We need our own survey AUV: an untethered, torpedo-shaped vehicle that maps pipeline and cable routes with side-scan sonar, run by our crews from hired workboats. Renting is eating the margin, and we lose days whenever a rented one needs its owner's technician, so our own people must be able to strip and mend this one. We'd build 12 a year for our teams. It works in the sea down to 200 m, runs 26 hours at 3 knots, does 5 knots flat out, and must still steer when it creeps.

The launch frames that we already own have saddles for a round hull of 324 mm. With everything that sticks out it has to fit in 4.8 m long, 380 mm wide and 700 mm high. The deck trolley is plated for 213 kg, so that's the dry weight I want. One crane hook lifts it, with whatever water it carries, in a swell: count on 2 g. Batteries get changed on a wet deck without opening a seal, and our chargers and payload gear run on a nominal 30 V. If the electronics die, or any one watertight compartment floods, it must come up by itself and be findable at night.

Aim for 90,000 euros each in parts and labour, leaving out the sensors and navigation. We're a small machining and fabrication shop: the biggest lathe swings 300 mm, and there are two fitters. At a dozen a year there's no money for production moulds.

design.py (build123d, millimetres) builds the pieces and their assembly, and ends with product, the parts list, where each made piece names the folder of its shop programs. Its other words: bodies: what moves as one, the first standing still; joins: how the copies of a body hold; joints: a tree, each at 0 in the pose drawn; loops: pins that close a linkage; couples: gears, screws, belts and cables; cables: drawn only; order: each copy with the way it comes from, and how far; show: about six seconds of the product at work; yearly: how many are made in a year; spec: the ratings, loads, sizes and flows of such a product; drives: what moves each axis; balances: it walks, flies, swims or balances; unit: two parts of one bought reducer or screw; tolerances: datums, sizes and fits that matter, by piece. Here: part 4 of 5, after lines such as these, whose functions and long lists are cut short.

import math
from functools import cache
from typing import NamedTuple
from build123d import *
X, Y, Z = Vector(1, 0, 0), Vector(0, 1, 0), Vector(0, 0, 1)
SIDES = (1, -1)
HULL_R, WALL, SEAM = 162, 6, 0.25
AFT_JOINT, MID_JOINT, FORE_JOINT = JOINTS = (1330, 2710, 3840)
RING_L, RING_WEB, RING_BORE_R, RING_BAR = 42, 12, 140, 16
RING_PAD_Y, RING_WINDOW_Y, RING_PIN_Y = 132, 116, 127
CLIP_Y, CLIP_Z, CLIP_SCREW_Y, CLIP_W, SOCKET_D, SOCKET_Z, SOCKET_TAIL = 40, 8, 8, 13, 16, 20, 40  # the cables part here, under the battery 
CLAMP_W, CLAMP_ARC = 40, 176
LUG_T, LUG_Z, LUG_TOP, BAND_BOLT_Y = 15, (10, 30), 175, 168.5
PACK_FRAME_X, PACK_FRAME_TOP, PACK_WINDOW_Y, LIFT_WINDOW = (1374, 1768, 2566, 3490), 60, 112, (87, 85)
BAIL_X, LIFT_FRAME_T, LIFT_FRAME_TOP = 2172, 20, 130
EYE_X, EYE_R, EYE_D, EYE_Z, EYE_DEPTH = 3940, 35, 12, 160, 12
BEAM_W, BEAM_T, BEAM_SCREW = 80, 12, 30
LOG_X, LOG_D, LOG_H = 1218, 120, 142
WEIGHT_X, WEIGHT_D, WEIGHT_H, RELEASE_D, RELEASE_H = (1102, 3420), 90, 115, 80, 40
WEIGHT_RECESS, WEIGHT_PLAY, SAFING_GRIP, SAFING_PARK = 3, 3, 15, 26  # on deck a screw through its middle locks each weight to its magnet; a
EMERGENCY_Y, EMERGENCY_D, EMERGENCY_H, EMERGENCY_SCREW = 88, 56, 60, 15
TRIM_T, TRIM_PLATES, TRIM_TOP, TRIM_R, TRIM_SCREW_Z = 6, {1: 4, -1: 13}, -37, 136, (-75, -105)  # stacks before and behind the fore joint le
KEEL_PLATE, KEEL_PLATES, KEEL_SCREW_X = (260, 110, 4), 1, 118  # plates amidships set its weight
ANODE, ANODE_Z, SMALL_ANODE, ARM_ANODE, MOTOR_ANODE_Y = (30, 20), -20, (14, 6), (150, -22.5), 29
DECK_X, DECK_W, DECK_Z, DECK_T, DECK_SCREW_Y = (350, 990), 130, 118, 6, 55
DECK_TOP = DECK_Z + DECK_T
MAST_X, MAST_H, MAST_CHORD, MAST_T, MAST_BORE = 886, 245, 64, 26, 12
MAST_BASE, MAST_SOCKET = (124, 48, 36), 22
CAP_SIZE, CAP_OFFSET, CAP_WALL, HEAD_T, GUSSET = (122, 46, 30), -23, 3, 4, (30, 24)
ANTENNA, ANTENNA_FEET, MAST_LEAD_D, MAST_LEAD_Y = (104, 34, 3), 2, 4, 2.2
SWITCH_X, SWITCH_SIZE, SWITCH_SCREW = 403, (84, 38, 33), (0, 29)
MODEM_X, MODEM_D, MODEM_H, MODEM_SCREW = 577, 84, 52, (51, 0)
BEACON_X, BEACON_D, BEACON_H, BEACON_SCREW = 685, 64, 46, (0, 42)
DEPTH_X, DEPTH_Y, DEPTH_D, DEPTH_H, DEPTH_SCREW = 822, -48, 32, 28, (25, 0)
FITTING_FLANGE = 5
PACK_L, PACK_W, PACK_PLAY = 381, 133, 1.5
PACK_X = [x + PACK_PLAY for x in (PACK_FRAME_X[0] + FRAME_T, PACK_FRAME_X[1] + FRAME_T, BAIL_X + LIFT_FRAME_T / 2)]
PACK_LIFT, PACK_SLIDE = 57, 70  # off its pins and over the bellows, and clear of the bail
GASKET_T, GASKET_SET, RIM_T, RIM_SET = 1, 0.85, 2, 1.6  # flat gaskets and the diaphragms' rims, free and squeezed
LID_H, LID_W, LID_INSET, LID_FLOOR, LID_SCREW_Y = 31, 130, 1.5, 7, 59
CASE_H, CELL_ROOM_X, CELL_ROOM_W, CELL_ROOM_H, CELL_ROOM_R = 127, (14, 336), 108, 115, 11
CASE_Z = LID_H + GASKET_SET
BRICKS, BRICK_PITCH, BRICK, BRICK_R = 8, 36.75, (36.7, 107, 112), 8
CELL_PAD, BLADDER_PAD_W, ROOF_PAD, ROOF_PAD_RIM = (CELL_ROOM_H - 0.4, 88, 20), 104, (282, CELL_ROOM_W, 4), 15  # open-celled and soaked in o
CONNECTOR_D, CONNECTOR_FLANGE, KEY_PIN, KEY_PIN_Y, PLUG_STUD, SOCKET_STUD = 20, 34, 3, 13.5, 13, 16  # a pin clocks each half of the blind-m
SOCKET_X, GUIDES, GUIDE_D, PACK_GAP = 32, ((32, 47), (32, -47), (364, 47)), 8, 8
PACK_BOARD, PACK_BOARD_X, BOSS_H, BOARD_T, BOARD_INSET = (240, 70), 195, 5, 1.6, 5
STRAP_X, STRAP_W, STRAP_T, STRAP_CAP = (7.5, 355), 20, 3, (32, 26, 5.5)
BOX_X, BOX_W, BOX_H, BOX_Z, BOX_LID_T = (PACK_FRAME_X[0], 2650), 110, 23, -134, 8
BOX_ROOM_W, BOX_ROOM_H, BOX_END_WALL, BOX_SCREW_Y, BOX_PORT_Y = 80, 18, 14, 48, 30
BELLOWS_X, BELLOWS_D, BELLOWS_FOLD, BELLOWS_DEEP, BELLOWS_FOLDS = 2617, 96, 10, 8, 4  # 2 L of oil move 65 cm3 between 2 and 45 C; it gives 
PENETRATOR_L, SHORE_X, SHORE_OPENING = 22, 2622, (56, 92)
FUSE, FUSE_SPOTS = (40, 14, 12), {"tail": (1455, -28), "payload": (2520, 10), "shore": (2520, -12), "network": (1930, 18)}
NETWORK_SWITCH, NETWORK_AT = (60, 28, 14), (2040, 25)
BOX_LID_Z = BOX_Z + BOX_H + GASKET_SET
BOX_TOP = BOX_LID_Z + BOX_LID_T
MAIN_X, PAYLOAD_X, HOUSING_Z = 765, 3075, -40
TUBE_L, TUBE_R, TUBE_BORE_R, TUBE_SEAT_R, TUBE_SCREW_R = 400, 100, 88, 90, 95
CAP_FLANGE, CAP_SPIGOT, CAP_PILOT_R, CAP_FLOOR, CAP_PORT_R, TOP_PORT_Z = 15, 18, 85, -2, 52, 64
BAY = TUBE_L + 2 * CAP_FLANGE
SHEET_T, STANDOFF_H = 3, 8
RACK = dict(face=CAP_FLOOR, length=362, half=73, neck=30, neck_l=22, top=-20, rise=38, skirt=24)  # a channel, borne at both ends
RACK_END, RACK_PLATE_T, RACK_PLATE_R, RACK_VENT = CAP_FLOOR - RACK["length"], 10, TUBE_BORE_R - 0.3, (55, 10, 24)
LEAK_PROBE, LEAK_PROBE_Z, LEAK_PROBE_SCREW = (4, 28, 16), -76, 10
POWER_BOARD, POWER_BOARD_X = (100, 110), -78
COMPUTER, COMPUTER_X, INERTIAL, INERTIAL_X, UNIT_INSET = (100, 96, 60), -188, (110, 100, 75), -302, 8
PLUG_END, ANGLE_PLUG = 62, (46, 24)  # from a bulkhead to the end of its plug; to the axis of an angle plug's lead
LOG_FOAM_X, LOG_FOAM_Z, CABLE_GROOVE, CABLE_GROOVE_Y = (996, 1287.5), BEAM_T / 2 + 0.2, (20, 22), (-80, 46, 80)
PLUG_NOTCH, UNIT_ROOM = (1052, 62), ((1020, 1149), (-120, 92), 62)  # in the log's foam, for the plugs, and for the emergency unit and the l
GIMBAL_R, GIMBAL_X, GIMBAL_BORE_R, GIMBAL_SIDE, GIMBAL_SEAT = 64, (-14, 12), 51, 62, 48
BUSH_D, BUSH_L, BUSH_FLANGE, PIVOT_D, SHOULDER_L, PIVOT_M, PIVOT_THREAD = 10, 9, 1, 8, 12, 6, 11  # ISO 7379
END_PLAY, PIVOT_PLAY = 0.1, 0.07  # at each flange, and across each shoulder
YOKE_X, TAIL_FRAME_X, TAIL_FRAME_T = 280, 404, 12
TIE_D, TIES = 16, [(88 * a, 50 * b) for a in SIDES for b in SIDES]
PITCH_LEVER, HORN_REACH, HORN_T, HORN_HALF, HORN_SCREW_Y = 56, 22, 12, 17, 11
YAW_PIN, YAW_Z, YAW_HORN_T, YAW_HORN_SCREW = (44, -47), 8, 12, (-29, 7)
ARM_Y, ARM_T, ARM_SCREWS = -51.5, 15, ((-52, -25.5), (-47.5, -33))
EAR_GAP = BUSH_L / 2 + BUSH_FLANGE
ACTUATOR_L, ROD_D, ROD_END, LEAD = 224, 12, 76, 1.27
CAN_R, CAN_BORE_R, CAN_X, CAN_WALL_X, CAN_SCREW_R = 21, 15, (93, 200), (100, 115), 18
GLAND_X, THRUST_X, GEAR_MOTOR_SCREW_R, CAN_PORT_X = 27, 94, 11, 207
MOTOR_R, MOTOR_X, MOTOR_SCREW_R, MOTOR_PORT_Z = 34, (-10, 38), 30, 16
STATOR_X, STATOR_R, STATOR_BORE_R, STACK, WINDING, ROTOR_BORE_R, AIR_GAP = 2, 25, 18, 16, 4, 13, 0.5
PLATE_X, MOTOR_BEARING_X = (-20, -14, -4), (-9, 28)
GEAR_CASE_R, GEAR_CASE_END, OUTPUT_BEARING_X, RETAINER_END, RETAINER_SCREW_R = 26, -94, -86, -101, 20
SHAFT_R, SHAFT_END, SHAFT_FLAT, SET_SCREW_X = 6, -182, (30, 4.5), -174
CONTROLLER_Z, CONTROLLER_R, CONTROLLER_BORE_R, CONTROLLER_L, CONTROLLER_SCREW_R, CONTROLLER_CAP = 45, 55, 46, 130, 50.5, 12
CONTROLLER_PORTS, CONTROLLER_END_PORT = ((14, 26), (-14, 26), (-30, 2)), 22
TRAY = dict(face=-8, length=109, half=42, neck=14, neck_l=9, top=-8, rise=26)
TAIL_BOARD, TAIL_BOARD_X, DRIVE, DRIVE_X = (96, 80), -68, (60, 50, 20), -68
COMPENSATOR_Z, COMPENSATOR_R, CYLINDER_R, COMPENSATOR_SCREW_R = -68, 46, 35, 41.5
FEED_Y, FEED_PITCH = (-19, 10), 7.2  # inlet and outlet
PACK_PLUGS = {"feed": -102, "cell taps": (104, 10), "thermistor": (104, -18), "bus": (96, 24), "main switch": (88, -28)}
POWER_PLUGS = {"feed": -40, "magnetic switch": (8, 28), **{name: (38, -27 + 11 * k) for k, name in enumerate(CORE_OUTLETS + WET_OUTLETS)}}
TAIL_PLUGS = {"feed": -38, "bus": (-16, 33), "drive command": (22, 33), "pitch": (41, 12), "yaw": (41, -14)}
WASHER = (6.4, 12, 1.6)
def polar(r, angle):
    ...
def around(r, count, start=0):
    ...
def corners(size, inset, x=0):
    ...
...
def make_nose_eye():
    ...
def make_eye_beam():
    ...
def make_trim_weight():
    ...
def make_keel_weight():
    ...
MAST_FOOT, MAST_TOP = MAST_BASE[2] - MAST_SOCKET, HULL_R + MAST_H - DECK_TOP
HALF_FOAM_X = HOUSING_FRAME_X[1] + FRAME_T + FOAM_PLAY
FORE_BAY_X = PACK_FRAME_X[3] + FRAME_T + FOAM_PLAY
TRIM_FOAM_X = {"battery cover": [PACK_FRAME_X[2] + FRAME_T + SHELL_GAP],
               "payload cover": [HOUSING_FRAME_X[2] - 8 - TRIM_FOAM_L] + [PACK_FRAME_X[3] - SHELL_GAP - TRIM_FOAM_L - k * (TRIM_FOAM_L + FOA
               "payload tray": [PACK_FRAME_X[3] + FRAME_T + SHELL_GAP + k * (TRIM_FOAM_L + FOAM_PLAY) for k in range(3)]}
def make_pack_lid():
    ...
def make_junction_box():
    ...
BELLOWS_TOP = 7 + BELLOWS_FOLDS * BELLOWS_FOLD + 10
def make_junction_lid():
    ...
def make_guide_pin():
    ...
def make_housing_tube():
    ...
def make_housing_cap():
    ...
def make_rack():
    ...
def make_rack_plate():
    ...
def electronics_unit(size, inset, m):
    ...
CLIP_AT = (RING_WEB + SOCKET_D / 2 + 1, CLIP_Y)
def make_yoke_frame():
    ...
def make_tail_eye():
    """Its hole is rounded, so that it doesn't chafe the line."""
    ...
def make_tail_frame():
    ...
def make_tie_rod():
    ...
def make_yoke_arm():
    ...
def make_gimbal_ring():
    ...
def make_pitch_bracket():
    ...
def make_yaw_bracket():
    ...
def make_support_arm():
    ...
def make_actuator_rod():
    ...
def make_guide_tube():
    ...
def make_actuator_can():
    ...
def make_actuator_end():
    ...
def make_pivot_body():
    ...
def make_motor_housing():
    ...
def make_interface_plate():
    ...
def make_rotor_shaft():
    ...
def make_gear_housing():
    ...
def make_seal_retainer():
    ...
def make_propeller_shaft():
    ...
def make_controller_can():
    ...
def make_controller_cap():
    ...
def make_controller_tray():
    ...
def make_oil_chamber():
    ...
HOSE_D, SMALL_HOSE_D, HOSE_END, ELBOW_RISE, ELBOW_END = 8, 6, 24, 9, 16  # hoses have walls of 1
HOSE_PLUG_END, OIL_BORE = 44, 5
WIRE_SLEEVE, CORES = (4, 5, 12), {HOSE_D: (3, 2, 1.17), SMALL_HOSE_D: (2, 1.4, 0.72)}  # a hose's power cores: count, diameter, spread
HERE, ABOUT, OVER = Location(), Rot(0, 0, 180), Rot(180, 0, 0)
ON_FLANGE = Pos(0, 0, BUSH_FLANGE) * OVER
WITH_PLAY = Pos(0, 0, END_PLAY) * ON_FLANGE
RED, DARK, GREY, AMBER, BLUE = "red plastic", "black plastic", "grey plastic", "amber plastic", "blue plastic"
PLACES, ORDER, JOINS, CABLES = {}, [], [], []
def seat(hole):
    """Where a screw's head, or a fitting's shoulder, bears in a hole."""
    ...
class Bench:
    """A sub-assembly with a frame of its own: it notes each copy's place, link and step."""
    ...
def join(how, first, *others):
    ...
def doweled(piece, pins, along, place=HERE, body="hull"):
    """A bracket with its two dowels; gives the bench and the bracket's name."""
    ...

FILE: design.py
def fit_small_anode(bench, hole, body):
    bench.put("Small anode", seat(hole) * Rot(0, -90, 0), -hole.along, 15, body)
    bench.screws("Small anode screw", [seat(hole) * Pos(0, 0, SMALL_ANODE[1])], body=body)


def mount_board(bench, piece, x, size, top, posts):
    bench.screws("Standoff", posts, travel=15)
    bench.put(piece, Pos(x, 0, top + STANDOFF_H), Z, 40)
    bench.screws("Board screw", [Pos(*p, top + STANDOFF_H + BOARD_T) for p in corners(size, BOARD_INSET, x)])

def build_pack(k):
    pack = Bench(f"battery pack {k + 1}", Pos(PACK_X[k], 0, BOX_TOP + PACK_GAP))
    pack.put("Pack case", Pos(0, 0, CASE_Z))
    cells = [sum(CELL_ROOM_X) / 2 + BRICK_PITCH * (n - (BRICKS - 1) / 2) for n in range(BRICKS)]
    pack.put("Roof pad", Pos(sum(CELL_ROOM_X) / 2, 0, CASE_Z + CELL_ROOM_H - ROOF_PAD[2]), -Z, 130)
    for pad, x, turn in zip(("Cell pad", "Bladder pad"), CELL_ROOM_X, (HERE, ABOUT)):
        pack.put(pad, Pos(x, 0, CASE_Z + CELL_ROOM_H / 2) * turn * Rot(0, 90, 0), -Z, 130)
    for x in cells:
        pack.put("Cell brick", Pos(x, 0, CASE_Z), -Z, 130)
    end = Pos(END_PLATE_X, 0, CASE_Z + CASE_H / 2)
    pack.put("Oil bladder", end, X, 60)
    pack.put("Bladder plate", end, X, 20)
    pack.screws("Bladder screw", END_PLATE_SCREWS, end)
    lid = Bench(f"pack lid {k + 1}", Pos(PACK_X[k], 0, BOX_TOP + PACK_GAP))
    lid.put("Pack lid")
    lid.put("Pack socket", aim((SOCKET_X, 0, 0), -Z), -Z, 30)
    lid.put("Lock ring", Pos(SOCKET_X, 0, LID_FLOOR), Z, 30)
    top = LID_FLOOR + BOSS_H
    lid.put("Pack board", Pos(PACK_BOARD_X, 0, top), Z, 40)
    lid.screws("Board screw", [Pos(*p, top + BOARD_T) for p in PACK_BOARD_SPOTS])
    pack.put("Pack gasket", Pos(0, 0, CASE_Z - GASKET_T), -Z, 20)
    pack.take(lid, -Z, 40)
    pack.screws("Lid screw", LID_SCREWS)
    pack.screws("Port plug", [FILL_PORT])  # after filling with oil
    pack.screws("Relief valve", [RELIEF_PORT], Pos(0, 0, CASE_Z))
    pack.put("Strap handle", Pos(0, 0, CASE_Z + CASE_H), Z, 20)
    pack.screws("Strap screw", [Pos(x, 0, CASE_Z + CASE_H + STRAP_CAP[2]) for x in STRAP_X])
    link, pad, feed = CASE_Z - 2.5, top + BOARD_T + 4, PACK_BOARD_X + PACK_PLUGS["feed"]
    for n, (a, b) in enumerate(zip(cells, cells[1:])):  # bricks in series
        pack.cable(3, ((a + 4.5, 14 * SIDES[n % 2], link), X), ((b - 4.5, 14 * SIDES[n % 2], link), X), colour="copper")
    pack.cable(3, ((cells[0] + 4.5, -14, link), X), ((feed - 18, FEED_Y[0] + FEED_PITCH, pad), X), ((feed, FEED_Y[0] + FEED_PITCH, pad), X), colour=RED)
    pack.cable(3, ((cells[-1] - 4.5, -14, link), -X), ((cells[-2] + 8, -26, link - 3), -X), ((feed + 60, -38, link - 3), -X), ((feed - 20, -38, pad + 3), -X), ((feed - 20, FEED_Y[0], pad), X), ((feed, FEED_Y[0], pad), X), colour=DARK)
    for y, pin, colour in ((2, FEED_PITCH, RED), (-3, 0, DARK)):
        pack.cable(3, ((SOCKET_X + 4, y, SOCKET_STUD + 1.5), X), ((feed - 18, FEED_Y[1] + pin, pad), X), ((feed, FEED_Y[1] + pin, pad), X), colour=colour)
    for plug, dy in (("cell taps", 0), ("thermistor", -2.5)):
        x, y = PACK_PLUGS[plug]
        pack.cable(2, ((PACK_BOARD_X + x + 2, y + dy, CASE_Z), -Z), ((PACK_BOARD_X + x, y + dy, pad), -Z), colour=GREY)
    for plug, s in zip(("bus", "main switch"), SIDES):
        x, y = PACK_PLUGS[plug]
        pack.cable(2, ((SOCKET_X + 2, 7 * s, SOCKET_STUD + 1), X), ((SOCKET_X + 26, 14 * s, SOCKET_STUD + 6), (1, 0.6 * s, 0.2)), ((feed - 15, 30 * s, link - 3), X), ((PACK_BOARD_X + x - 10, y, link - 2), X), ((PACK_BOARD_X + x, y, pad), -Z), colour=GREY)
    return pack


def build_junction():
    box = Bench("junction box")
    tub = box.put("Junction box")
    box.screws("Penetrator", BOX_PORTS)
    floor, z = BOX_Z + BOX_H - BOX_ROOM_H, BOX_Z + BOX_H / 2
    for feeder, spot in FUSE_SPOTS.items():
        join("glue", tub, box.put({"payload": "Payload fuse", "network": "Network fuse"}.get(feeder, "Feeder fuse"), Pos(*spot, floor), Z, 30))
    join("glue", tub, box.put("Ethernet switch", Pos(*NETWORK_AT, floor), Z, 30))
    box.put("Junction gasket", Pos(0, 0, BOX_LID_Z - GASKET_T), Z, 20)
    lid = Bench("junction lid")
    plate = lid.put("Junction lid")
    join("press", plate, *lid.put("Guide pin", [Pos(x + u, v, BOX_TOP) * Rot(0, -90, 0) for x in PACK_X for u, v in GUIDES], Z, 20))
    lid.put("Pack plug", [Pos(x + SOCKET_X, 0, BOX_TOP) for x in PACK_X], Z, 25)
    lid.put("Lock ring", [Pos(x + SOCKET_X, 0, BOX_LID_Z) * OVER for x in PACK_X], -Z, 15)
    box.take(lid, Z, 30)
    box.screws("Junction screw", [Pos(*p, BOX_TOP) for p in BOX_SCREW_SPOTS])
    power, data = ([((x + SOCKET_X, y, BOX_TOP - PLUG_STUD - d / 2), X) for x in PACK_X] for y, d in ((-4, 6), (5, 3)))
    fuses = {feeder: [((x + s * FUSE[0] / 2, y, z), X) for s in (-1, 1)] for feeder, (x, y) in FUSE_SPOTS.items()}
    aft, fore = ([((x, s * BOX_PORT_Y, z), X) for s in SIDES] for x in (BOX_X[0] + 10, BOX_X[1] - 10))
    shore = [((SHORE_X - 24, 8, z), (1, 0.6, 0)), ((SHORE_X, BOX_ROOM_W / 2 - 4, z), Y), ((SHORE_X, BOX_W / 2 - 10, z), Y)]
    past = ((FUSE_SPOTS["shore"][0], -BOX_PORT_Y, z), X)
    for run in (*zip(power, power[1:]), (aft[1], fuses["tail"][0]), (fuses["tail"][1], power[1]), (power[2], fuses["payload"][0]),
                (fuses["payload"][1], ((SHORE_X, BOX_PORT_Y, z), X), fore[0]), (power[2], fuses["shore"][0]), (fuses["shore"][1], *shore)):  # each feeder leaves the packs' bus through a fuse
        box.cable(6, *run, colour=RED)
    for run in (*zip(data, data[1:]), (aft[0], ((PACK_X[0] + 8, BOX_PORT_Y - 2, z), (1, -0.4, 0)), data[0]), (data[2], past, fore[1])):  # RS-485 and the main switch
        box.cable(3, *run, colour=GREY)
    (supply, computer), (recorder, charger) = ([((NETWORK_AT[0] + a * NETWORK_SWITCH[0] / 2, NETWORK_AT[1] + b * 7, z), X) for b in (-1, 1)] for a in (-1, 1))
    for run in ((power[1], fuses["network"][0]), (fuses["network"][1], supply)):
        box.cable(3, *run, colour=RED)
    for run in ((aft[0], ((PACK_X[0] + 80, BOX_PORT_Y + 2, z), X), computer), (recorder, ((PACK_X[2] + 100, 18, z), X), ((past[0][0] - 50, -BOX_PORT_Y - 4, z), X), ((SHORE_X - 20, -BOX_PORT_Y - 4, z), X), fore[1]),
                (charger, ((SHORE_X - 40, BOX_PORT_Y - 8, z), X), *shore[1:])):  # each Ethernet link has a port of its own
        box.cable(3, *run, colour=BLUE)
    return box


def plug_spot(plugs, name, x, top):
    """Where a lead ends in a plug of a board that stands at x on a shelf."""
    u, v = (plugs["feed"], FEED_Y[name == "outlet"] + FEED_PITCH / 2) if name in ("inlet", "outlet") else plugs[name]
    return Vector(x + u, v, top + STANDOFF_H + BOARD_T + 4)


def wire_rack(cap, leads):
    """From each connector of both caps to its plug on the power board, or to a unit."""
    front, roof, socket = COMPUTER_X + COMPUTER[0] / 2, RACK["top"] + COMPUTER[2], Vector(RACK_END + 2, 0, TOP_PORT_Z)

    def into(name, way):
        spot = plug_spot(POWER_PLUGS, name, POWER_BOARD_X, RACK["top"])
        return (spot + Z * 22 - way * 14, way), (spot + Z * 6, -Z), (spot, -Z)

    def to_port(k):
        return (CAP_PORTS[k].at - X * 18, X), (CAP_PORTS[k].at - X * 10, X)

    for k, name in leads[0].items():
        at = CAP_PORTS[k].at - X * 10
        if name == "aerial":  # coaxial, to the radio cards
            cap.cable(3, (at, -X), (at - X * 8, -X), ((front + 30, 0, roof - 6), -X), ((front, 0, roof - 6), -X))
            continue
        rise = [((-13, -14, at.Z), -Y), ((-13, -40, -25), Z), ((-15, -38, 8), Z)] if k == 0 else []
        end = [((-45, at.Y, 8), -X), ((front + 30, at.Y, 26), -X), ((front, 0.8 * at.Y, 26), -X)] if name == "data" else into(name, Y if k == 0 else -X)
        rise = [((-45, at.Y, 8), -X)] if name == "inlet" else rise
        cap.cable(4 if name == "inlet" else 3, (at, -X), (at - X * 8, -X), *rise, *end, colour=GREY if name == "data" else RED)
        if name not in ("inlet", "data"):  # its signals go on to the computer
            y = at.Y or -40
            cap.cable(2, (at, -X), (at - X * 8, -X), *rise, ((-50, y, 34), -X), ((front, y, 34), -X), colour=GREY)
    for n, (k, name) in enumerate(leads[1].items()):
        at, x, r = Vector(-TUBE_L - 5, -CAP_PORTS[k].at.Y, CAP_PORTS[k].at.Z), RACK_PLATE_X - 8, 28 + 5 * n
        start = math.degrees(math.atan2(at.Z, at.Y))
        end = 90 + 360 * math.ceil((start + 150) / 360)
        turns = [start + 50 + (end - start - 100) * step / 5 for step in range(6)]  # a coil, so that the cap stands 150 off while it is plugged in
        cap.cable(3, (at, X), (at + X * 8, X), *((X * x + radial(a) * r, radial(a + 90)) for a in turns), ((x - 4, 0, TOP_PORT_Z - 12), Z), colour=RED if name == "outlet" else GREY)
        lane = socket + Y * (4 * n - 6)
        over = (lane, X), (Vector(COMPUTER_X - 40, 2 * lane.Y, lane.Z), X)
        if name == "sonar":
            cap.cable(3, (lane, X), ((INERTIAL_X - 15, 3 * lane.Y, RACK["top"] + INERTIAL[2]), (1, 0, -1)), colour=GREY)
        if name in ("outlet", "modem", "tracking", "magnetic switch"):
            spot = plug_spot(POWER_PLUGS, name, POWER_BOARD_X, RACK["top"])
            cap.cable(4 if name == "outlet" else 3, *over, ((spot.X - 24, spot.Y, roof + 12), X), (spot + Z * 32, -Z), (spot, -Z), colour=RED)
        if name in ("outlet", "modem", "tracking"):  # the tail's serial line, and acoustic signals
            cap.cable(2, *over, ((COMPUTER_X, 3 * lane.Y, roof), -Z), colour=GREY)
        if name in ("magnetic switch", "heartbeat"):  # straight through to the data cable
            cap.cable(2, *over, ((front + 10, 20, roof + 16), X), ((-40, 56, 10), (1, 0, -0.8)), *to_port(1), colour=GREY)
    for name, run in (("computer", [((front, -27, 14), -X)]), ("inertial unit", [((front, -56, 12), -X), ((INERTIAL_X + 75, -56, 12), -X), ((INERTIAL_X + INERTIAL[0] / 2, -42, 12), -X)])):
        cap.cable(3, *((p, -way) for p, way in reversed(into(name, X))), *run, colour=RED)
    cap.cable(3, ((front - COMPUTER[0], 0, 20), -X), ((INERTIAL_X + INERTIAL[0] / 2, 0, 20), -X), colour=GREY)
    cap.cable(2, ((RACK_END + 2, 0, LEAK_PROBE_Z + LEAK_PROBE[2] / 2), Z), ((RACK_END + 4, 24, -58), Y), ((RACK_END + 4, 64, -51), (0, 1, 0.4)), ((RACK_END + 6, 77, -28), Z),
              ((INERTIAL_X - 30, 77, -8), X), ((COMPUTER_X - 40, 70, 0), (1, -0.3, 0.2)), ((COMPUTER_X, COMPUTER[1] / 2, 10), -Y), colour=GREY)


def build_housing(name, frame, units, leads):
    """leads: for each cap, where its connectors are wired to; the other ports are plugged."""
    housing = Bench(name, frame)
    housing.put("Housing tube")
    for s, turn, used in zip(SIDES, (HERE, ABOUT), leads):
        place = turn * Pos(TUBE_L / 2, 0, 0)
        cap = Bench(f"{name} {'rack' if s > 0 else 'plain'} cap", frame * place)
        cap.put("Housing cap")
        cap.o_rings("Housing O-ring", CAP_GROOVES)
        for k, port in enumerate(CAP_PORTS):  # the relief valve is also the port of the vacuum test
            cap.screws("Coaxial connector" if used.get(k) == "aerial" else "Bulkhead connector" if k in used else "Relief valve" if (s, k) == (-1, 0) else "Port plug", [port])
        if s > 0:
            rack = cap.put("Rack", HERE, -X, 40)
            cap.screws("Tray screw", flange_screws(RACK))
            mount_board(cap, "Power board", POWER_BOARD_X, POWER_BOARD, RACK["top"], RACK_POSTS)
            for unit, x in zip(units, (COMPUTER_X, INERTIAL_X)):
                cap.put(unit, Pos(x, 0, RACK["top"]), Z, 40)
            cap.screws("Tray screw", UNIT_SCREWS)
            join("glue", rack, cap.put("Housing foam", HERE, -Z, 40))
            end = Bench(f"{name} rack plate", frame * place)
            end.put("Rack plate")
            end.put("Leak probe", Pos(RACK_END, 0, LEAK_PROBE_Z), X, 15)
            end.screws("Probe screw", PROBE_SCREWS, Pos(RACK_END, 0, LEAK_PROBE_Z))
            end.o_rings("Rack O-ring", RACK_PLATE_GROOVES)
            end.screws("Rack socket", [RACK_SOCKET], travel=20)
            cap.take(end, -X, 30)
            cap.screws("Rack plate screw", RACK_PLATE_SCREWS)
            wire_rack(cap, leads)
        else:  # the plain cap's harness is plugged in at the tube's mouth
            housing.screws("Rack plug", [RACK_SOCKET], Pos(TUBE_L / 2, 0, 0), travel=40)
        housing.take(cap, X * s, TUBE_L if s > 0 else 40)
        housing.screws("Cap screw", CAP_SCREWS, place)
    return housing


def cradle_housing(section, x, housing, arrays=False):
    """A housing between its two frames; the arrays are laid against the first before the second closes on them."""
    section.take(housing)
    for s, turn in zip(SIDES, (HERE, ABOUT)):
        place = Pos(x + s * BAY / 2, 0, 0) * turn
        section.put("Housing frame", place, X * s, 60)
        section.screws("Housing screw", HOUSING_SCREWS, place)
        if arrays and s > 0:
            section.put("Sonar array", [Pos(x, 0, 0) * side for side in (HERE, ABOUT)], -X, BAY + 20)
        if arrays:
            section.screws("Array screw", ARRAY_SCREWS, place)


def on_flank(middle, s):
    """Turns a block of foam from crown up to the side s."""
    return (HERE if s < 0 else Pos(middle, 0, 0) * ABOUT * Pos(-middle, 0, 0)) * Rot(90, 0, 0)


def fit_rails(section, name):
    return [section.put(f"{name.title()} rail", turn, Y * s, 60) for turn, s in zip((HERE, OVER), SIDES)]


def screw_rails(section, name):
    for turn in (HERE, OVER):
        section.screws("Rail screw", RAIL_SCREWS[name], turn)


def build_ring(x, s):
    """The ring at a joint whose section lies toward s."""
    place = Pos(x, 0, 0) * (HERE if s > 0 else ABOUT)
    ring = Bench(f"ring {len(PLACES.get('Joint ring', [])) + 1}", place)
    join("press", ring.put("Joint ring"), ring.put("Dowel pin", aim((RING_WEB - 2, RING_PIN_Y, 0), -X), -X, 25))
    ring.put("Anode", Pos(RING_WEB, 0, ANODE_Z), X, 60)
    ring.screws("Anode screw", [aim((RING_WEB + ANODE[1], 0, ANODE_Z), X)])
    if x == FORE_JOINT:
        for k in range(TRIM_PLATES[s]):
            ring.put("Trim weight", Pos(RING_WEB + k * TRIM_T, 0, 0), X, 60)
        ring.screws("Trim screw" if s > 0 else "Long trim screw", TRIM_SCREWS, Pos(RING_WEB + (TRIM_PLATES[s] - 1) * TRIM_T, 0, 0))
    return ring, place


def fit_ring(section, x, s):
    ring, place = build_ring(x, s)
    section.take(ring, -X * s, 80)
    section.screws("Ring screw", RING_SCREWS, place)


def fit_fairing(section, name, half):
    turn, way = (HERE, Z) if half == "cover" else (OVER, -Z)
    over_mast = {"path": [[0, 0, 150], [CAP_OFFSET, 0, 0], [0, 0, 2 * HULL_R]]}  # its opening passes the mast's cap
    how = over_mast if (name, half) == ("tail", "cover") else {"way": way, "travel": 2 * HULL_R}
    if slices := TRIM_FOAM_X.get(f"{name} {half}"):
        lined = Bench(f"{name} {half} with foam", turn)
        join("glue", lined.put(f"{name.title()} {half}"), *lined.put("Trim foam", [Pos(x - MID_JOINT, 0, 0) for x in slices], -Z, HULL_R))
        section.take(lined, **how)
    else:
        section.put(f"{name.title()} {half}", turn, **how)
    section.screws("Fairing screw", SHELL_SCREWS[name], turn)


def plug_in(section, place, ports):
    section.screws("Cable plug", ports, place, travel=18)


def hang_unit(section, x, unit):
    beam = Bench(f"{unit.lower()} beam", Pos(x, 0, 0))
    beam.put("Cross beam")
    name = beam.put(unit, Pos(0, 0, -BEAM_T / 2), -Z, 30)
    beam.screws("Sensor screw", BEAM_SCREWS)
    if unit == "Weight release":
        beam.put("Emergency unit", Pos(0, EMERGENCY_Y, -BEAM_T / 2), -Z, 30)
        beam.screws("Sensor screw", EMERGENCY_SCREWS)
    section.take(beam, Z, 320)
    return name


def hang_weight(section, x, release):
    place = Pos(x, 0, WEIGHT_RECESS - BEAM_T / 2 - RELEASE_H) * Rot(0, 90, 0)
    join("magnet", release, section.put("Drop weight", place, -Z, WEIGHT_H + 20))
    section.screws("Safing screw", [PARKING_HOLE], place)


def build_actuator(axis, frame):
    case, rod, spindle = f"{axis} actuator", f"{axis} rod", f"{axis} lead screw"
    drive = Bench(f"{axis} gear motor", frame, case)
    motor = Pos(CAN_WALL_X[1], 0, 0)
    drive.step([drive.copy("Gear motor", motor), drive.copy("Gear motor shaft", motor, spindle)])
    screw_name = drive.put("Lead screw", HERE, -X, 30, spindle)
    drive.screws("Lead screw set screw", [Pos(LEAD_SCREW_HOLES[1].at)], body=spindle)
    unit = Bench(case, frame, case)
    unit.put("Actuator can")
    unit.take(drive, X, 160)
    unit.screws("Gear motor screw", GEAR_MOTOR_SCREWS)
    outer, inner = unit.bearing("6901", THRUST_X, -X, 60, spindle)
    join("press", screw_name, inner)
    unit.put("Circlip", aim((THRUST_X - 1.05, 0, 0), X), body=spindle, in_place="opened")
    nose = Bench(f"{axis} guide tube", frame, case)
    tube = nose.put("Guide tube")
    join("press", tube, outer)
    join("press", tube, nose.put("Rod seal", Pos(GLAND_X + 4.5, 0, 0), -X, 20), nose.put("Rod wiper", Pos(GLAND_X + 4, 0, 0) * ABOUT, -X, 20))
    nose.o_rings("Actuator O-ring", GUIDE_TUBE_GROOVES)
    unit.take(nose, -X, 70)
    unit.screws("Guide tube screw", GUIDE_TUBE_SCREWS)
    end = Bench(f"{axis} actuator end", frame, case)
    eye = end.put("Actuator end")
    end.o_rings("Actuator O-ring", CAN_END_GROOVES)
    join("press", eye, end.put("Pivot bush", Pos(ACTUATOR_L, 0, -EAR_GAP) * ON_FLANGE, -Z, 15))
    elbow = Bench(f"{axis} elbow", frame * Pos(CAN_PORT.at) * Rot(0, 0, 90), case)
    join("press", elbow.put("Hose elbow"), elbow.put("Wire sleeve", HERE, -Z, 15))
    end.take(elbow, Z, 20)
    unit.take(end, X, 30)
    unit.screws("Actuator end screw", CAN_END_SCREWS)
    ram = Bench(f"{axis} rod with bush", frame, rod)
    shank = ram.put("Actuator rod")
    join("press", shank, ram.put("Pivot bush", Pos(0, 0, -EAR_GAP) * ON_FLANGE, -Z, 15))
    join("glue", shank, ram.put("Lead nut", HERE, X, 25))
    unit.take(ram, -X, 60)
    return unit


def pin_pivots(bench, seats, link, play=END_PLAY):
    """Each shoulder screw goes through its washer and bush, and seats on the link."""
    bench.screws("Thrust washer", [at * Pos(0, 0, play + BUSH_FLANGE + BUSH_L) for at in seats], body=link, travel=20)
    bench.screws("Shoulder screw", seats, body=link)


def pin_actuator(bench, frame, rod_link, anchor_link):
    for x, link in ((0, rod_link), (ACTUATOR_L, anchor_link)):
        pin_pivots(bench, [frame * Pos(x, 0, -EAR_GAP)], link, 0)


def build_thruster():
    drive = Bench("drive unit", body="thruster")
    drive.put("Interface plate")
    drive.o_rings("Motor O-ring", INTERFACE_GROOVES[:1])
    drive.o_rings("Gear housing O-ring", INTERFACE_GROOVES[1:])
    drive.step([drive.copy("Gearhead case"), drive.copy("Gearhead input", body="motor rotor"), drive.copy("Gearhead output", body="propeller")], -X, 30)
    drive.screws("Gearhead screw", GEARHEAD_SCREWS)
    shaft = drive.put("Propeller shaft", HERE, -X, 30, "propeller")
    gear_case = drive.put("Gear housing", HERE, -X, 180)
    output = drive.bearing("6001", OUTPUT_BEARING_X, -X, 120, "propeller")
    drive.put("Circlip", aim((OUTPUT_BEARING_X - 1.05, 0, 0), X), body="propeller", in_place="opened")
    retainer = Bench("seal retainer", body="thruster")
    join("press", retainer.put("Seal retainer"), retainer.put("Shaft seal", Pos(SEAL_X, 0, 0), X, 25))
    retainer.o_rings("Retainer O-ring", RETAINER_GROOVES)
    drive.take(retainer, -X, 110)
    drive.screws("Retainer screw", RETAINER_SCREWS)
    rotor = Bench("rotor", body="motor rotor")
    spindle = rotor.put("Rotor shaft")
    join("glue", spindle, rotor.put("Motor rotor", HERE, X, 40))
    for x, way in zip(MOTOR_BEARING_X, (-X, X)):  # pressed on by their inner rings
        rings = [rotor.copy("Bearing 688 outer ring", aim((x, 0, 0), X), "thruster"), rotor.copy("Bearing 688 inner ring", aim((x, 0, 0), X))]
        rotor.step(rings, way, 30)
        join("press", spindle, rings[1])
    drive.take(rotor, X, 40)
    motor = Bench("motor", body="thruster")
    can = motor.put("Motor housing")
    motor.put("Wave washer", aim((WASHER_SEAT_X, 0, 0), -X), -X, 50)
    join("glue", can, motor.put("Motor stator", Pos(STATOR_X, 0, 0), -X, 40))
    motor.screws("Hose fitting", [MOTOR_PORT])
    drive.take(motor, X, 50)
    join("press", gear_case, output[0])
    join("press", shaft, output[1])
    thruster = Bench("thruster", body="thruster")
    thruster.put("Pivot body")
    thruster.take(drive, X, 200)
    thruster.screws("Motor screw", MOTOR_SCREWS)
    return thruster


PITCH_FRAME = Pos(PITCH_PIN[0], 0, PITCH_PIN[1]) * Rot(-90, 0, 0)
YAW_FRAME = Pos(*YAW_PIN, YAW_Z) * Rot(0, 0, math.degrees(math.asin((ARM_Y - YAW_PIN[1]) / ACTUATOR_L)))
CONTROLLER_FRAME = Pos(YOKE_FRONT + CONTROLLER_CAP, 0, CONTROLLER_Z) * ABOUT


def build_gimbal():
    gimbal = Bench("gimbal", body="gimbal ring")
    ring = gimbal.put("Gimbal ring")
    pivots = [aim((0, 0, s * BODY_SEAT), Z * s) for s in SIDES]
    for s, pivot in zip(SIDES, pivots):
        join("press", ring, gimbal.put("Pivot bush", pivot * WITH_PLAY, -Z * s, 20))
    gimbal.take(doweled("Pitch bracket", HORN_PINS, X, Pos(GIMBAL_X[1], 0, -PITCH_LEVER), "gimbal ring")[0], X, 30)
    gimbal.put("Support arm", HERE, X, 30)
    gimbal.screws("Gimbal screw", GIMBAL_SCREWS)
    gimbal.take(build_thruster(), -X, 100)
    pin_pivots(gimbal, pivots, "thruster")
    gimbal.take(doweled("Yaw bracket", YAW_HORN_PINS, X, body="thruster")[0], X, 30)
    gimbal.screws("Bracket screw", YAW_HORN_SCREWS, body="thruster")
    fit_small_anode(gimbal, MOTOR_ANODE_HOLE, "thruster")  # the bushes cut both links off from the hull's anodes
    fit_small_anode(gimbal, ARM_ANODE_HOLE, "gimbal ring")
    gimbal.take(build_actuator("yaw", YAW_FRAME), Z, 80)
    pin_actuator(gimbal, YAW_FRAME, "thruster", "gimbal ring")
    return gimbal


def build_controller():
    controller = Bench("tail controller", CONTROLLER_FRAME)
    controller.put("Controller cap")
    controller.o_rings("Controller O-ring", CONTROLLER_GROOVES)
    controller.screws("Hose socket", CONTROLLER_HOSES)  # their leads are plugged into the board and the drive before the can goes on
    controller.put("Controller tray", HERE, -X, 30)
    controller.screws("Tray screw", flange_screws(TRAY))
    controller.put("Motor drive", Pos(DRIVE_X, 0, TRAY["top"] - SHEET_T) * OVER, -Z, 30)
    controller.screws("Drive screw", DRIVE_SCREWS)
    mount_board(controller, "Tail board", TAIL_BOARD_X, TAIL_BOARD, TRAY["top"], TRAY_POSTS)
    can = Bench("controller can", CONTROLLER_FRAME)
    can.put("Controller can")
    can.screws("Bulkhead connector", [CONTROLLER_SOCKET])
    can.screws("Hose fitting", [CONTROLLER_INLET])
    can.screws("Fill valve", [CONTROLLER_FILLER])  # the tail is evacuated and charged with oil here; the valve shuts as the line comes off
    controller.take(can, -X, CONTROLLER_L + 10)
    controller.screws("Can screw", CONTROLLER_CLOSERS)
    inlet, outlet, bus, command = (plug_spot(TAIL_PLUGS, name, TAIL_BOARD_X, TRAY["top"]) for name in ("inlet", "outlet", "bus", "drive command"))
    start, under, end = CONTROLLER_SOCKET.at + X * 10, TRAY["top"] - SHEET_T - 9, DRIVE_X + DRIVE[0] / 2
    # The connector's leads are long enough to be plugged in while the can stands clear of the board; they fold as it closes.
    controller.cable(3, (start, X), ((-50, 4, 32), X), ((-34, -10, 32), -Y), ((-50, -22, 28), -X), (inlet + Vector(16, -2, 20), -X), (inlet + Z * 6, -Z), (inlet, -Z), colour=RED)
    controller.cable(2, (start, X), ((-44, -6, 39), X), ((-28, 9, 38), Y), ((-44, 23, 30), -X), (bus + Vector(14, -3, 18), -X), (bus + Z * 6, -Z), (bus, -Z), colour=GREY)
    for d, spot, y, colour in ((3, outlet, 20, RED), (2, command, 26, GREY)):  # over the board's end and down to the drive
        controller.cable(d, (spot, Z), (Vector(spot.X + 11, (spot.Y + y) / 2, 22), X), ((-23, y, 21), X), ((-13, y, 6), -Z), ((-13, y, -12), -Z), ((-24, y - 4, under), -X), ((end, y - 6, under), -X), colour=colour)
    return controller


def build_compensator():
    compensator = Bench("compensator", Pos(TAIL_FRAME_X, 0, COMPENSATOR_Z))
    compensator.put("Oil chamber")
    compensator.screws("Hose fitting", [CHAMBER_PORT])
    compensator.put("Rolling diaphragm", HERE, -X, 30)
    compensator.put("Compensator piston", HERE, -X, 40)
    compensator.put("Compensator spring", aim((SPRING_X, 0, 0), X), -X, 40)
    compensator.put("Spring bonnet", HERE, -X, 80)
    compensator.screws("Bonnet screw", CHAMBER_CLOSERS)
    return compensator

def build_tail_module():
    module = Bench("tail module")
    module.put("Yoke frame")
    module.take(build_controller(), X, 50)
    module.screws("Controller screw", CONTROLLER_SCREWS)
    module.put("Tail eye", HERE, X, 30)
    module.screws("Tail eye screw", TAIL_EYE_SCREWS)
    module.take(doweled("Pitch bracket", HORN_PINS, X, Pos(YOKE_X, 0, -PITCH_LEVER) * Rot(0, 180, 0))[0], -X, 30)
    module.screws("Bracket screw", ANCHOR_SCREWS)
    pivots = [aim((0, s * GIMBAL_SIDE, 0), Y * s) for s in SIDES]
    for turn in (HERE, OVER):
        arm, name = doweled("Yoke arm", YOKE_ARM_PINS, -X, turn)
        join("press", name, arm.put("Pivot bush", pivots[0] * WITH_PLAY, -Y, 20))
        module.take(arm, -X, 30)
    module.screws("Frame screw", YOKE_ARM_SCREWS)
    module.put("Tie rod", [Pos(YOKE_FRONT, *p) for p in TIES], X, 30)
    module.screws("Frame screw", TIE_SCREWS[:4])
    frame = Bench("tail frame")
    frame.put("Tail frame")
    frame.take(build_compensator(), -X, 40)
    frame.screws("Compensator screw", COMPENSATOR_SCREWS)
    module.take(frame, X, 180)
    module.screws("Frame screw", TIE_SCREWS[4:])
    module.take(build_gimbal(), Z, 200)
    pin_pivots(module, pivots, "gimbal ring")
    module.take(build_actuator("pitch", PITCH_FRAME), Y, 170)
    pin_actuator(module, PITCH_FRAME, "gimbal ring", "hull")
    for plug, ports in (("Small hose plug", CONTROLLER_HOSES[:2]), ("Hose plug", CONTROLLER_HOSES[2:])):  # each motor comes wired, with its hose and plug
        module.screws(plug, ports, CONTROLLER_FRAME, travel=18)
    return module


def build_mast():
    mast = Bench("mast", Pos(MAST_X, 0, DECK_TOP))
    base = mast.put("Mast base")
    strut = mast.put("Mast", HERE, Z, 40)
    module, cap = mast.put("Antenna module", Pos(CAP_OFFSET, 0, MAST_TOP + HEAD_T), Z, 20), mast.put("Mast cap", Pos(CAP_OFFSET, 0, MAST_TOP), Z, 40)
    join("glue", strut, base, module, cap, mast.put("Mast potting", in_place="poured"))  # degassed, and poured under vacuum
    return mast


def build_tail():
    tail = Bench("tail section")
    frame = Pos(MAIN_X, 0, HOUSING_Z)
    used = {0: "Doppler log", 1: "data", 2: "mast", 3: "depth sensor", 4: "inlet", 5: "aerial"}, {1: "tracking", 2: "modem", 3: "magnetic switch", 4: "outlet"}
    cradle_housing(tail, MAIN_X, build_housing("main housing", frame, ("Vehicle computer", "Inertial unit"), used))
    for s in SIDES:
        tail.put("Saddle foam", on_flank(MAIN_X, s), Y * s, 120)
    rails = fit_rails(tail, "tail")
    hang_unit(tail, LOG_X, "Doppler log")
    release = hang_unit(tail, WEIGHT_X[0], "Weight release")
    screw_rails(tail, "tail")
    fit_ring(tail, AFT_JOINT, -1)
    tail.take(build_tail_module(), -X, 100)
    tail.screws("Tail bolt", TAIL_RAIL_SCREWS)
    for turn, ports in zip((HERE, ABOUT), used):
        plug_in(tail, frame * turn * Pos(TUBE_L / 2, 0, 0), [CAP_PORTS[k] for k, lead in ports.items() if lead not in ("aerial", "Doppler log")])
    tail.put("Angle plug", frame * Pos(TUBE_L / 2, 0, 0) * seat(CAP_PORTS[0]), X, 18)
    plug_in(tail, CONTROLLER_FRAME, [CONTROLLER_SOCKET])
    flanks = []
    for s, bar in zip(SIDES, rails):
        tail.put("Cheek foam", Rot(-90 * s, 0, 0), Y * s, 110)
        flanks.append(tail.put("Flank foam", Rot(-90 * s, 0, 0), Z, 260))
        join("glue", bar, flanks[-1])
    join("glue", tail.put("Belly foam", OVER, -Z, 90), *flanks)
    tail.put("Deck foam", HERE, Z, 100)
    tail.put("Deck", HERE, Z, 50)
    tail.screws("Deck screw", DECK_SCREWS)
    for piece, (spot, _) in zip(("Magnetic switch", "Modem transducer", "Tracking transducer", "Depth sensor"), FITTINGS):
        tail.put(piece, Pos(*spot, DECK_TOP), Z, 60)
    tail.screws("Fitting screw", [Pos(*p, DECK_TOP + FITTING_FLANGE) for p in FITTING_SPOTS])
    tail.take(build_mast(), Z, 60)
    tail.screws("Washer", MAST_SCREWS, Pos(MAST_X, 0, DECK_TOP))
    tail.screws("Mast screw", MAST_SCREWS, Pos(MAST_X, 0, DECK_TOP + WASHER[2]))
    tail.screws("Coaxial plug", [CAP_PORTS[5]], frame * Pos(TUBE_L / 2, 0, 0), travel=18)
    tail.put("Log foam", OVER, -Z, 160)
    tail.put("Bay foam", HERE, Z, 160)
    for half, turn, way in (("tray", OVER, -Z), ("cover", HERE, Z)):
        tail.put("Tail liner", turn, way, 150)
        fit_fairing(tail, "tail", half)
    hang_weight(tail, WEIGHT_X[0], release)
    tail.put("Duct", HERE, -X, 160, "thruster")
    tail.screws("Duct screw", HUB_SCREWS, body="thruster")
    rotor = Bench("propeller with inserts", body="propeller")
    join("press", rotor.put("Propeller"), *rotor.screws("Propeller insert", [aim(X * SET_SCREW_X + radial(a) * INSERT_TOP, radial(a)) for a in SET_SCREW_ANGLES], travel=12))  # heat set
    tail.take(rotor, -X, 100)
    tail.screws("Propeller screw", [PROPELLER_SCREW], body="propeller")
    tail.screws("Propeller set screw", [aim(X * SET_SCREW_X + radial(a) * (SHAFT_FLAT[1] + 8), radial(a)) for a in SET_SCREW_ANGLES], body="propeller")
    return tail


BATTERY_RINGS = Pos(AFT_JOINT, 0, 0), Pos(MID_JOINT, 0, 0) * ABOUT


def build_battery_section():
    section = Bench("battery section")
    section.take(build_junction())
    yoke = Bench("lifting frame")
    frame = yoke.put("Lifting frame", Pos(BAIL_X - LIFT_FRAME_T / 2, 0, 0))
    for turn, s in zip((HERE, OVER), SIDES):
        yoke.put("Lifting cheek", turn, Y * s, 20)  # on the side that it was reamed with
        yoke.screws("Cheek screw", CHEEK_FRAME_SCREWS, turn)
        join("press", frame, *yoke.screws("Dowel pin", [aim(h.at + h.along * 20.5, -h.along) for h in CHEEK_PINS], turn, travel=25))
    section.take(yoke, X, 600)
    section.put("Pack frame", Pos(PACK_FRAME_X[2], 0, 0), X, 130)
    section.put("Pack frame", Pos(PACK_FRAME_X[1], 0, 0), -X, 460)
    section.put("Pack frame", Pos(PACK_FRAME_X[0], 0, 0), -X, 60)
    section.put("Junction bolt", [Pos(*p, BOX_TOP) for p in BOX_BOLT_SPOTS], path=[[0, 0, 75], [60, 0, 0], [0, 0, 190]])
    fit_rails(section, "battery")
    screw_rails(section, "battery")
    for turn in (HERE, OVER):
        section.screws("Cheek rail screw", CHEEK_RAIL_SCREWS, turn)
    section.screws("Bulkhead connector", [BOX_SHORE], travel=15)  # shore power and Ethernet
    section.screws("Blanking cap", [BOX_SHORE], travel=18)
    fit_ring(section, AFT_JOINT, 1)
    fit_ring(section, MID_JOINT, -1)
    for ring, inward in zip(BATTERY_RINGS, (X, -X)):
        for turn, side in zip((HERE, OVER), SIDES):
            lead = Bench(f"joint socket {len(PLACES.get('Joint socket', [])) + 1}", ring)
            join("clamp", lead.put("Joint socket", Pos(CLIP_AT[0], side * CLIP_Y, SOCKET_Z)), lead.put("Socket clip", Pos(0, 0, CLIP_Z) * turn, -Z, SOCKET_TAIL))
            section.take(lead, inward, 50)
        section.put("Clip screw", [ring * aim((RING_WEB + 2, s * CLIP_SCREW_Y, CLIP_Z), X) for s in SIDES], inward, 60)
    section.screws("Bellows", [BOX_BELLOWS], travel=15)
    section.put("Port plug", Pos(BELLOWS_X, 0, BOX_TOP + BELLOWS_TOP), Z, 15)  # the air is bled here, at the highest point
    section.screws("Fill valve", [BOX_FILLER], travel=15)
    for k in range(1, KEEL_PLATES + 1):
        stacks = [Pos(x, 0, BOX_Z - k * KEEL_PLATE[2]) for x in KEEL_X]
        section.put("Keel weight", stacks, -Z, 40)
    for stack in stacks:
        section.screws("Keel screw", KEEL_SCREWS, stack)
    fit_fairing(section, "battery", "tray")
    return section


def build_payload():
    payload = Bench("payload section")
    frame, used = Pos(PAYLOAD_X, 0, HOUSING_Z) * ABOUT, ({1: "data", 4: "inlet"}, {1: "sonar", 3: "heartbeat", 4: "sonar"})
    cradle_housing(payload, PAYLOAD_X, build_housing("payload housing", frame, ("Data recorder", "Sonar processor"), used), arrays=True)
    for turn, ports in zip((HERE, ABOUT), used):
        plug_in(payload, frame * turn * Pos(TUBE_L / 2, 0, 0), [CAP_PORTS[k] for k in ports])
    fit_rails(payload, "payload")
    payload.put("Pack frame", Pos(PACK_FRAME_X[3], 0, 0), X, 330)
    release = hang_unit(payload, WEIGHT_X[1], "Weight release")
    screw_rails(payload, "payload")
    fit_ring(payload, MID_JOINT, 1)
    fit_ring(payload, FORE_JOINT, -1)
    payload.put("Payload foam", HERE, Z, 120)
    payload.put("Bay foam", Pos(FORE_BAY_X - HALF_FOAM_X, 0, 0), Z, 160)
    for half in ("tray", "cover"):
        fit_fairing(payload, "payload", half)
    hang_weight(payload, WEIGHT_X[1], release)
    return payload


def build_nose():
    nose = Bench("nose section")
    ring, place = build_ring(FORE_JOINT, 1)
    nose.take(ring)
    eye = Bench("nose eye")
    hoop = Pos(EYE_X, 0, EYE_Z)
    join("weld", eye.put("Eye beam"), eye.put("Nose eye", hoop, Z, 30))  # TIG fillets
    nose.take(eye, X, 60)
    nose.screws("Eye beam screw", RING_BEAM_SCREWS, place)
    nose.put("Nose plate", HERE, X, 40)
    nose.screws("Washer", NOSE_PLATE_SCREWS)
    nose.screws("Nose screw", [seat(h) * Pos(0, 0, WASHER[2]) for h in NOSE_PLATE_SCREWS])
    for s in SIDES:
        nose.put("Nose foam", Rot(-90 * s, 0, 0), Y * s, 160)
    fit_fairing(nose, "nose", "tray")
    fit_fairing(nose, "nose", "cover")
    join("tie", "Nose eye-1", nose.put("Recovery line", hoop, in_place="tied"))
    return nose


def build_vehicle():
    vehicle = Bench()
    vehicle.take(build_battery_section())
    vehicle.take(build_tail(), -X, 80)
    vehicle.take(build_payload(), X, 80)
    vehicle.take(build_nose(), X, 60)
    for x in JOINTS:
        shells = [vehicle.put("Clamp shell", Pos(x, 0, 0) * Rot(a + 90 - CLAMP_ARC / 2, 0, 0), way, HULL_R + 20) for a, way in ((0, Z), (180, -Z))]
        band = vehicle.put("Band", Pos(x, 0, 0), in_place="opened")
        vehicle.screws("Band bolt", LUG_HOLES, Pos(x, 0, 0))
        vehicle.put("Band nut", aim((x, BAND_BOLT_Y, -LUG_Z[1]), -Z), -Z, 20)
        join("clamp", band, *shells)
    for ring, inward in zip(BATTERY_RINGS, SIDES):  # the neighbours' leads come through the rings' windows, and are plugged in from the empty battery bays
        vehicle.put("Cable plug", [ring * Pos(CLIP_AT[0], s * CLIP_Y, SOCKET_Z) for s in SIDES], path=[[0, 0, 18], [60 * inward, 0, 0], [0, 0, 150]])
    bays = [Pos(x - PACK_X[0], 0, 0) for x in PACK_X]
    for s in SIDES:
        vehicle.put("Side foam", [bay * on_flank(PACK_X[0] + PACK_L / 2, s) for bay in bays], Z, 320)
    bail = Bench("bail", Pos(BAIL_X, 0, LIFT_FRAME_TOP))
    join("weld", bail.put("Bail foot"), bail.put("Bail", HERE, Z, 20))  # TIG, from both faces
    vehicle.take(bail, Z, 60)
    vehicle.screws("Bail bolt", BAIL_BOLTS, Pos(BAIL_X, 0, LIFT_FRAME_TOP))
    ways = {1: -PACK_SLIDE, 2: PACK_SLIDE, 0: 0}  # the packs beside the bail slide in under its foot; the aft one goes in last
    for k, slide in ways.items():
        vehicle.take(build_pack(k), **({"path": [[0, 0, PACK_LIFT], [slide, 0, 0], [0, 0, 280]]} if slide else {"way": Z, "travel": 280}))
    for k, slide in ways.items():
        turn = Pos(2 * PACK_X[0] + PACK_L, 0, 0) * ABOUT if slide > 0 else HERE
        vehicle.put("Pack foam", bays[k] * turn, **({"path": [[slide, 0, 0], [0, 0, 200]]} if slide else {"way": Z, "travel": 120}))
    fit_fairing(vehicle, "battery", "cover")
    ORDER.extend(vehicle.steps)
    return vehicle


def lay_cables(hull):
    def port(x, k, s):
        """The end of the plug on port k of the cap that faces s."""
        return Vector(x + s * (BAY / 2 + PLUG_END), s * CAP_PORTS[k].at.Y, HOUSING_Z + CAP_PORTS[k].at.Z)

    bus, deck = BOX_Z + BOX_H / 2, DECK_TOP + 6
    groove, top = -LOG_FOAM_Z - CABLE_GROOVE[1] / 2, SOCKET_Z + PLUG_END
    for s, k in zip(SIDES, (1, 4)):  # power and data from the junction box, and the sonar's leads
        over = []
        for box, joint, way in zip(BOX_X, (AFT_JOINT, MID_JOINT), (-1, 1)):
            x = joint - way * CLIP_AT[0]
            hull.cable(8, ((box + way * PENETRATOR_L, s * BOX_PORT_Y, bus), X * way), ((box + way * (PENETRATOR_L + 25), s * (CLIP_Y - 4), bus + 27), Z), ((x, s * CLIP_Y, SOCKET_Z - SOCKET_TAIL), Z))
            over.append([((x, s * CLIP_Y, top), Z), ((x + way * 25, s * (CLIP_Y + 4), top + 25), X * way), ((x + way * 50, s * (CLIP_Y + 14), top), (0, 0.3 * s, -1))])
        lane, end = s * CABLE_GROOVE_Y[2], port(MAIN_X, k, 1)
        past = [((UNIT_ROOM[0][1] + 6, lane, groove), -X), ((WEIGHT_X[0], end.Y + s, groove - 8), (-1, 0, -0.3))]  # between the tail's magnet and its emergency unit
        hull.cable(8, *over[0], ((LOG_FOAM_X[1] + 24, lane, groove + 26), -Z), ((LOG_FOAM_X[1] - 2, lane, groove), -X), *past, (end, -X))
        end = port(PAYLOAD_X, 5 - k, -1)
        hull.cable(8, *over[1], (end + Vector(-40, 8 * s, 45), -Z), (end, X))
        end = port(PAYLOAD_X, k, 1)
        hull.cable(6, ((PAYLOAD_X + BAY / 2, s * ARRAY_CABLE[0], ARRAY_CABLE[1]), X), ((end.X, s * ARRAY_CABLE[0], ARRAY_CABLE[1]), X), ((end.X + 34, s * 79, -74), (0, -s, 0.6)), (end, -X))
    aft, fore = (Vector(x - EMERGENCY_D / 2, EMERGENCY_Y, -25) for x in WEIGHT_X)
    hull.cable(5, (port(PAYLOAD_X, 3, 1), X), ((fore.X - 24, 10, -2), Y), ((fore.X - 24, EMERGENCY_Y - 24, -20), Y), (fore, X))
    for x in WEIGHT_X:  # from each emergency unit to its magnet's coil
        (u, v), (a, b) = polar(EMERGENCY_D / 2, -30), polar(RELEASE_D / 2, 30)
        hull.cable(4, ((x + u, EMERGENCY_Y + v, -38), (u, v, 0)), ((x + 43, 44, -38), -Y), ((x + a, b, -38), (-a, -b, 0)))
    lead, lane = port(MAIN_X, 0, 1) + Vector(ANGLE_PLUG[0] - PLUG_END, 0, ANGLE_PLUG[1]), -CABLE_GROOVE_Y[1]
    hull.cable(6, (lead, Z), ((lead.X + 14, -20, -30), (0.5, -0.7, 0.4)), ((WEIGHT_X[0] - 20, lane, groove + 3), X), ((LOG_X - leg(LOG_D / 2, lane), lane, groove + 3), X))
    top = DECK_TOP + MAST_TOP + HEAD_T + ANTENNA_FEET
    down_mast = [[((MAST_X, y, top), -Z), ((MAST_X, y, deck + 16), -Z), ((MAST_X + 16, y, deck), X), ((MAST_X + MAST_BASE[0] / 2, y, deck), X)] for y in both(MAST_LEAD_Y)]
    end = port(MAIN_X, 2, 1)  # the mast's supply goes by way of the tail's emergency unit
    hull.cable(MAST_LEAD_D, (end, X), (end + Vector(12, 14, -8), (0, 1, -0.7)), ((aft.X - 17, aft.Y - 18, -32), (0, 1, -0.4)), (aft - Z * 12, X))
    hull.cable(MAST_LEAD_D, *down_mast[1], ((DECK_X[1] + 10, 40, deck), X), ((aft.X - 40, 48, 80), -Z), ((aft.X - 40, 48, 12), -Z), ((aft.X - 32, 70, -15), (0.4, 1, -0.3)), (aft + Z * 6, X))
    for s, k, start in ((0, 5, down_mast[0]), (-1, 3, [((DEPTH_X + 11.3, DEPTH_Y - 11.3, deck + 3), (1, -1, 0)), ((DEPTH_X + 45, DEPTH_Y - 20, deck), X)])):
        end = port(MAIN_X, k, 1)
        hull.cable(4, *start, ((DECK_X[1] + 10, s * 40, deck), X), ((end.X + 14, end.Y, 80), -Z), (end + Vector(14, 0, 14), -Z), (end, -X))
    hull.cable(4, ((MODEM_X, -MODEM_D / 2, deck), -Y), ((MODEM_X - 24, -66, deck - 2), -X), ((505, -78, 118), (-1, 0, -0.8)), ((462, -60, 60), -Z), (port(MAIN_X, 2, -1), X))
    hull.cable(4, ((BEACON_X - 22.6, -22.6, deck), (-1, -1, 0)), ((MODEM_X + 20, -76, deck - 4), -X), ((520, -84, 122), -X), ((456, -84, 60), -Z), ((456, -70, -20), -Z), (port(MAIN_X, 1, -1), X))
    hull.cable(4, ((SWITCH_X + SWITCH_SIZE[0] / 2, 0, deck), X), ((480, 40, deck), (0.3, 1, 0)), ((482, 82, 108), -Z), ((462, 50, 45), (0, -0.3, -1)), (port(MAIN_X, 3, -1), X))
    front = YOKE_FRONT + CONTROLLER_CAP + CONTROLLER_L
    socket = Vector(front + PLUG_END, 0, CONTROLLER_Z + CONTROLLER_END_PORT)
    hull.cable(8, (port(MAIN_X, 4, -1), -X), ((456, 70, -20), (0, 0.4, 1)), ((494, 70, 50), (1, 0, 0.3)), ((socket.X + 32, 34, socket.Z), -Y), (socket, -X))
    hull.cable(HOSE_D, ((TAIL_FRAME_X + HOSE_END, 0, COMPENSATOR_Z), X), ((front + 62, 0, -20), Z), ((front + HOSE_END, 0, CONTROLLER_Z - CONTROLLER_END_PORT), -X), colour=AMBER)


def lay_hoses(hull):
    """Oil-filled hoses from the controller's sockets to the three motors; the wires run inside, from plug to winding."""
    def seen(frame, run, *link):
        return [((frame * Pos(Vector(at))).position, (frame * Pos(Vector(way))).position - frame.position, *link) for at, way in run]

    def beside(run, u, v):
        """A core's way at u, v from the middle of its bundle, which doesn't twist."""
        across, core = Y, []
        for at, way, *link in run:
            way = Vector(way).normalized()
            before = core[-1][1] if core else way
            across = (across - (before + way) * across.dot(way) / (1 + before.dot(way))).normalized()
            core.append((Vector(at) + across * u + way.cross(across) * v, way, *link))
        return core

    def hose(d, port, inside, outside, motor):
        pins, mouth = seen(CONTROLLER_FRAME, [(port.at + X * 30, X), (port.at + X * HOSE_PLUG_END, X)])
        hull.cable(d, mouth, *outside, colour=AMBER)
        cores, wire, spread = CORES[d]
        for run in (seen(CONTROLLER_FRAME, [*inside, (port.at - X * 22, X), (port.at - X * 10, X)]), [pins, mouth, *outside, *motor]):
            for spot, colour in zip(around(spread, cores), (RED, DARK, GREY)):
                hull.cable(wire, *beside(run, *spot), colour=colour)

    elbow, under = CAN_PORT.at + Z * ELBOW_RISE, TRAY["top"] - SHEET_T - 9
    to_motor = [(elbow - X * 5, X), (elbow - Z * 5, -Z), (CAN_PORT.at, -Z), ((CAN_PORT_X, 0, 9), -Z), ((CAN_PORT_X - 9, 0, 0), -X), ((CAN_WALL_X[1] + 77, 0, 0), -X)]
    for axis, port, frame, loop in (("yaw", CONTROLLER_HOSES[0], YAW_FRAME, [((200, -4, 68), -X), ((166, -14, 44), (0, -0.6, -1))]),
                                    ("pitch", CONTROLLER_HOSES[1], PITCH_FRAME, [((205, 18, 32), -Z), ((192, 26, -24), -Z)])):
        spot, link = plug_spot(TAIL_PLUGS, axis, TAIL_BOARD_X, TRAY["top"]) + Y * 1.25, f"{axis} actuator"
        hose(SMALL_HOSE_D, port, [(spot, Z), (spot + Z * 8, Z)], loop + seen(frame, [(elbow - X * ELBOW_END, X)], link), seen(frame, to_motor, link))
    hose(HOSE_D, CONTROLLER_HOSES[2], [((DRIVE_X + DRIVE[0] / 2, -18, under), X), ((-26, -20, under), X), ((-15, -30, -7), Z)], [((190, 52, 22), -X), ((130, 30, 40), (-1, -0.4, 0)), (MOTOR_PORT.at + X * HOSE_END, -X, "thruster")],
         [(MOTOR_PORT.at - X * 8, -X, "thruster"), ((STATOR_X + STACK + WINDING + 2, 0, MOTOR_PORT_Z + 3), (-1, 0, 0.9), "thruster")])


VEHICLE = build_vehicle()
lay_cables(VEHICLE)
lay_hoses(VEHICLE)


def placed(name, shape):
    return [place * shape for place in PLACES[name]]


if __name__ == "__main__":
    computer, inertial = electronics_unit(COMPUTER, UNIT_INSET, 4), electronics_unit(INERTIAL, UNIT_INSET, 4)
    assembly = Compound(children=[
        *placed("Tail cover", make_tail_cover()),  # Tail cover
        *placed("Tail tray", make_tail_tray()),  # Tail tray
        *placed("Battery cover", make_battery_cover()),  # Battery cover
        *placed("Battery tray", make_battery_tray()),  # Battery tray
        *placed("Payload cover", make_payload_cover()),  # Payload cover
        *placed("Payload tray", make_payload_tray()),  # Payload tray
        *placed("Nose cover", make_nose_cover()),  # Nose cover
        *placed("Nose tray", make_nose_tray()),  # Nose tray
        *placed("Nose plate", make_nose_plate()),  # Nose plate
        *placed("Joint ring", make_joint_ring()),  # Joint ring
        *placed("Clamp shell", make_clamp_shell()),  # Clamp shell
        *placed("Bail", make_bail()),  # Bail
        *placed("Bail foot", make_bail_foot()),  # Bail foot
        *placed("Nose eye", make_nose_eye()),  # Nose eye
        *placed("Eye beam", make_eye_beam()),  # Eye beam
        *placed("Trim weight", make_trim_weight()),  # Trim weight
        *placed("Keel weight", make_keel_weight()),  # Keel weight
        *placed("Guide pin", make_guide_pin()),  # Guide pin
        *placed("Actuator rod", make_actuator_rod()),  # Actuator rod
        *placed("Rotor shaft", make_rotor_shaft()),  # Rotor shaft
        *placed("Propeller shaft", make_propeller_shaft()),  # Propeller shaft
        *placed("Tail rail", make_tail_rail()),  # Tail rail
        *placed("Battery rail", make_battery_rail()),  # Battery rail
        *placed("Payload rail", make_payload_rail()),  # Payload rail
        *placed("Pack frame", make_pack_frame()),  # Pack frame
        *placed("Lifting frame", make_lifting_frame()),  # Lifting frame
        *placed("Lifting cheek", make_lifting_cheek()),  # Lifting cheek
        *placed("Housing frame", make_housing_frame()),  # Housing frame
        *placed("Cross beam", make_cross_beam()),  # Cross beam
        *placed("Deck", make_deck()),  # Deck
        *placed("Pack lid", make_pack_lid()),  # Pack lid
        *placed("Junction box", make_junction_box()),  # Junction box
        *placed("Junction lid", make_junction_lid()),  # Junction lid
        *placed("Housing tube", make_housing_tube()),  # Housing tube
        *placed("Housing cap", make_housing_cap()),  # Housing cap
        *placed("Yoke frame", make_yoke_frame()),  # Yoke frame
        *placed("Tail eye", make_tail_eye()),  # Tail eye
        *placed("Tail frame", make_tail_frame()),  # Tail frame
        *placed("Tie rod", make_tie_rod()),  # Tie rod
        *placed("Yoke arm", make_yoke_arm()),  # Yoke arm
        *placed("Gimbal ring", make_gimbal_ring()),  # Gimbal ring
        *placed("Pitch bracket", make_pitch_bracket()),  # Pitch bracket
        *placed("Yaw bracket", make_yaw_bracket()),  # Yaw bracket
        *placed("Support arm", make_support_arm()),  # Support arm
        *placed("Guide tube", make_guide_tube()),  # Guide tube
        *placed("Actuator can", make_actuator_can()),  # Actuator can
        *placed("Actuator end", make_actuator_end()),  # Actuator end
        *placed("Pivot body", make_pivot_body()),  # Pivot body
        *placed("Motor housing", make_motor_housing()),  # Motor housing
        *placed("Interface plate", make_interface_plate()),  # Interface plate
        *placed("Gear housing", make_gear_housing()),  # Gear housing
        *placed("Seal retainer", make_seal_retainer()),  # Seal retainer
        *placed("Controller can", make_controller_can()),  # Controller can
        *placed("Controller cap", make_controller_cap()),  # Controller cap
        *placed("Oil chamber", make_oil_chamber()),  # Oil chamber
        *placed("Rack", make_rack()),  # Rack
        *placed("Rack plate", make_rack_plate()),  # Rack plate
        *placed("Controller tray", make_controller_tray()),  # Controller tray
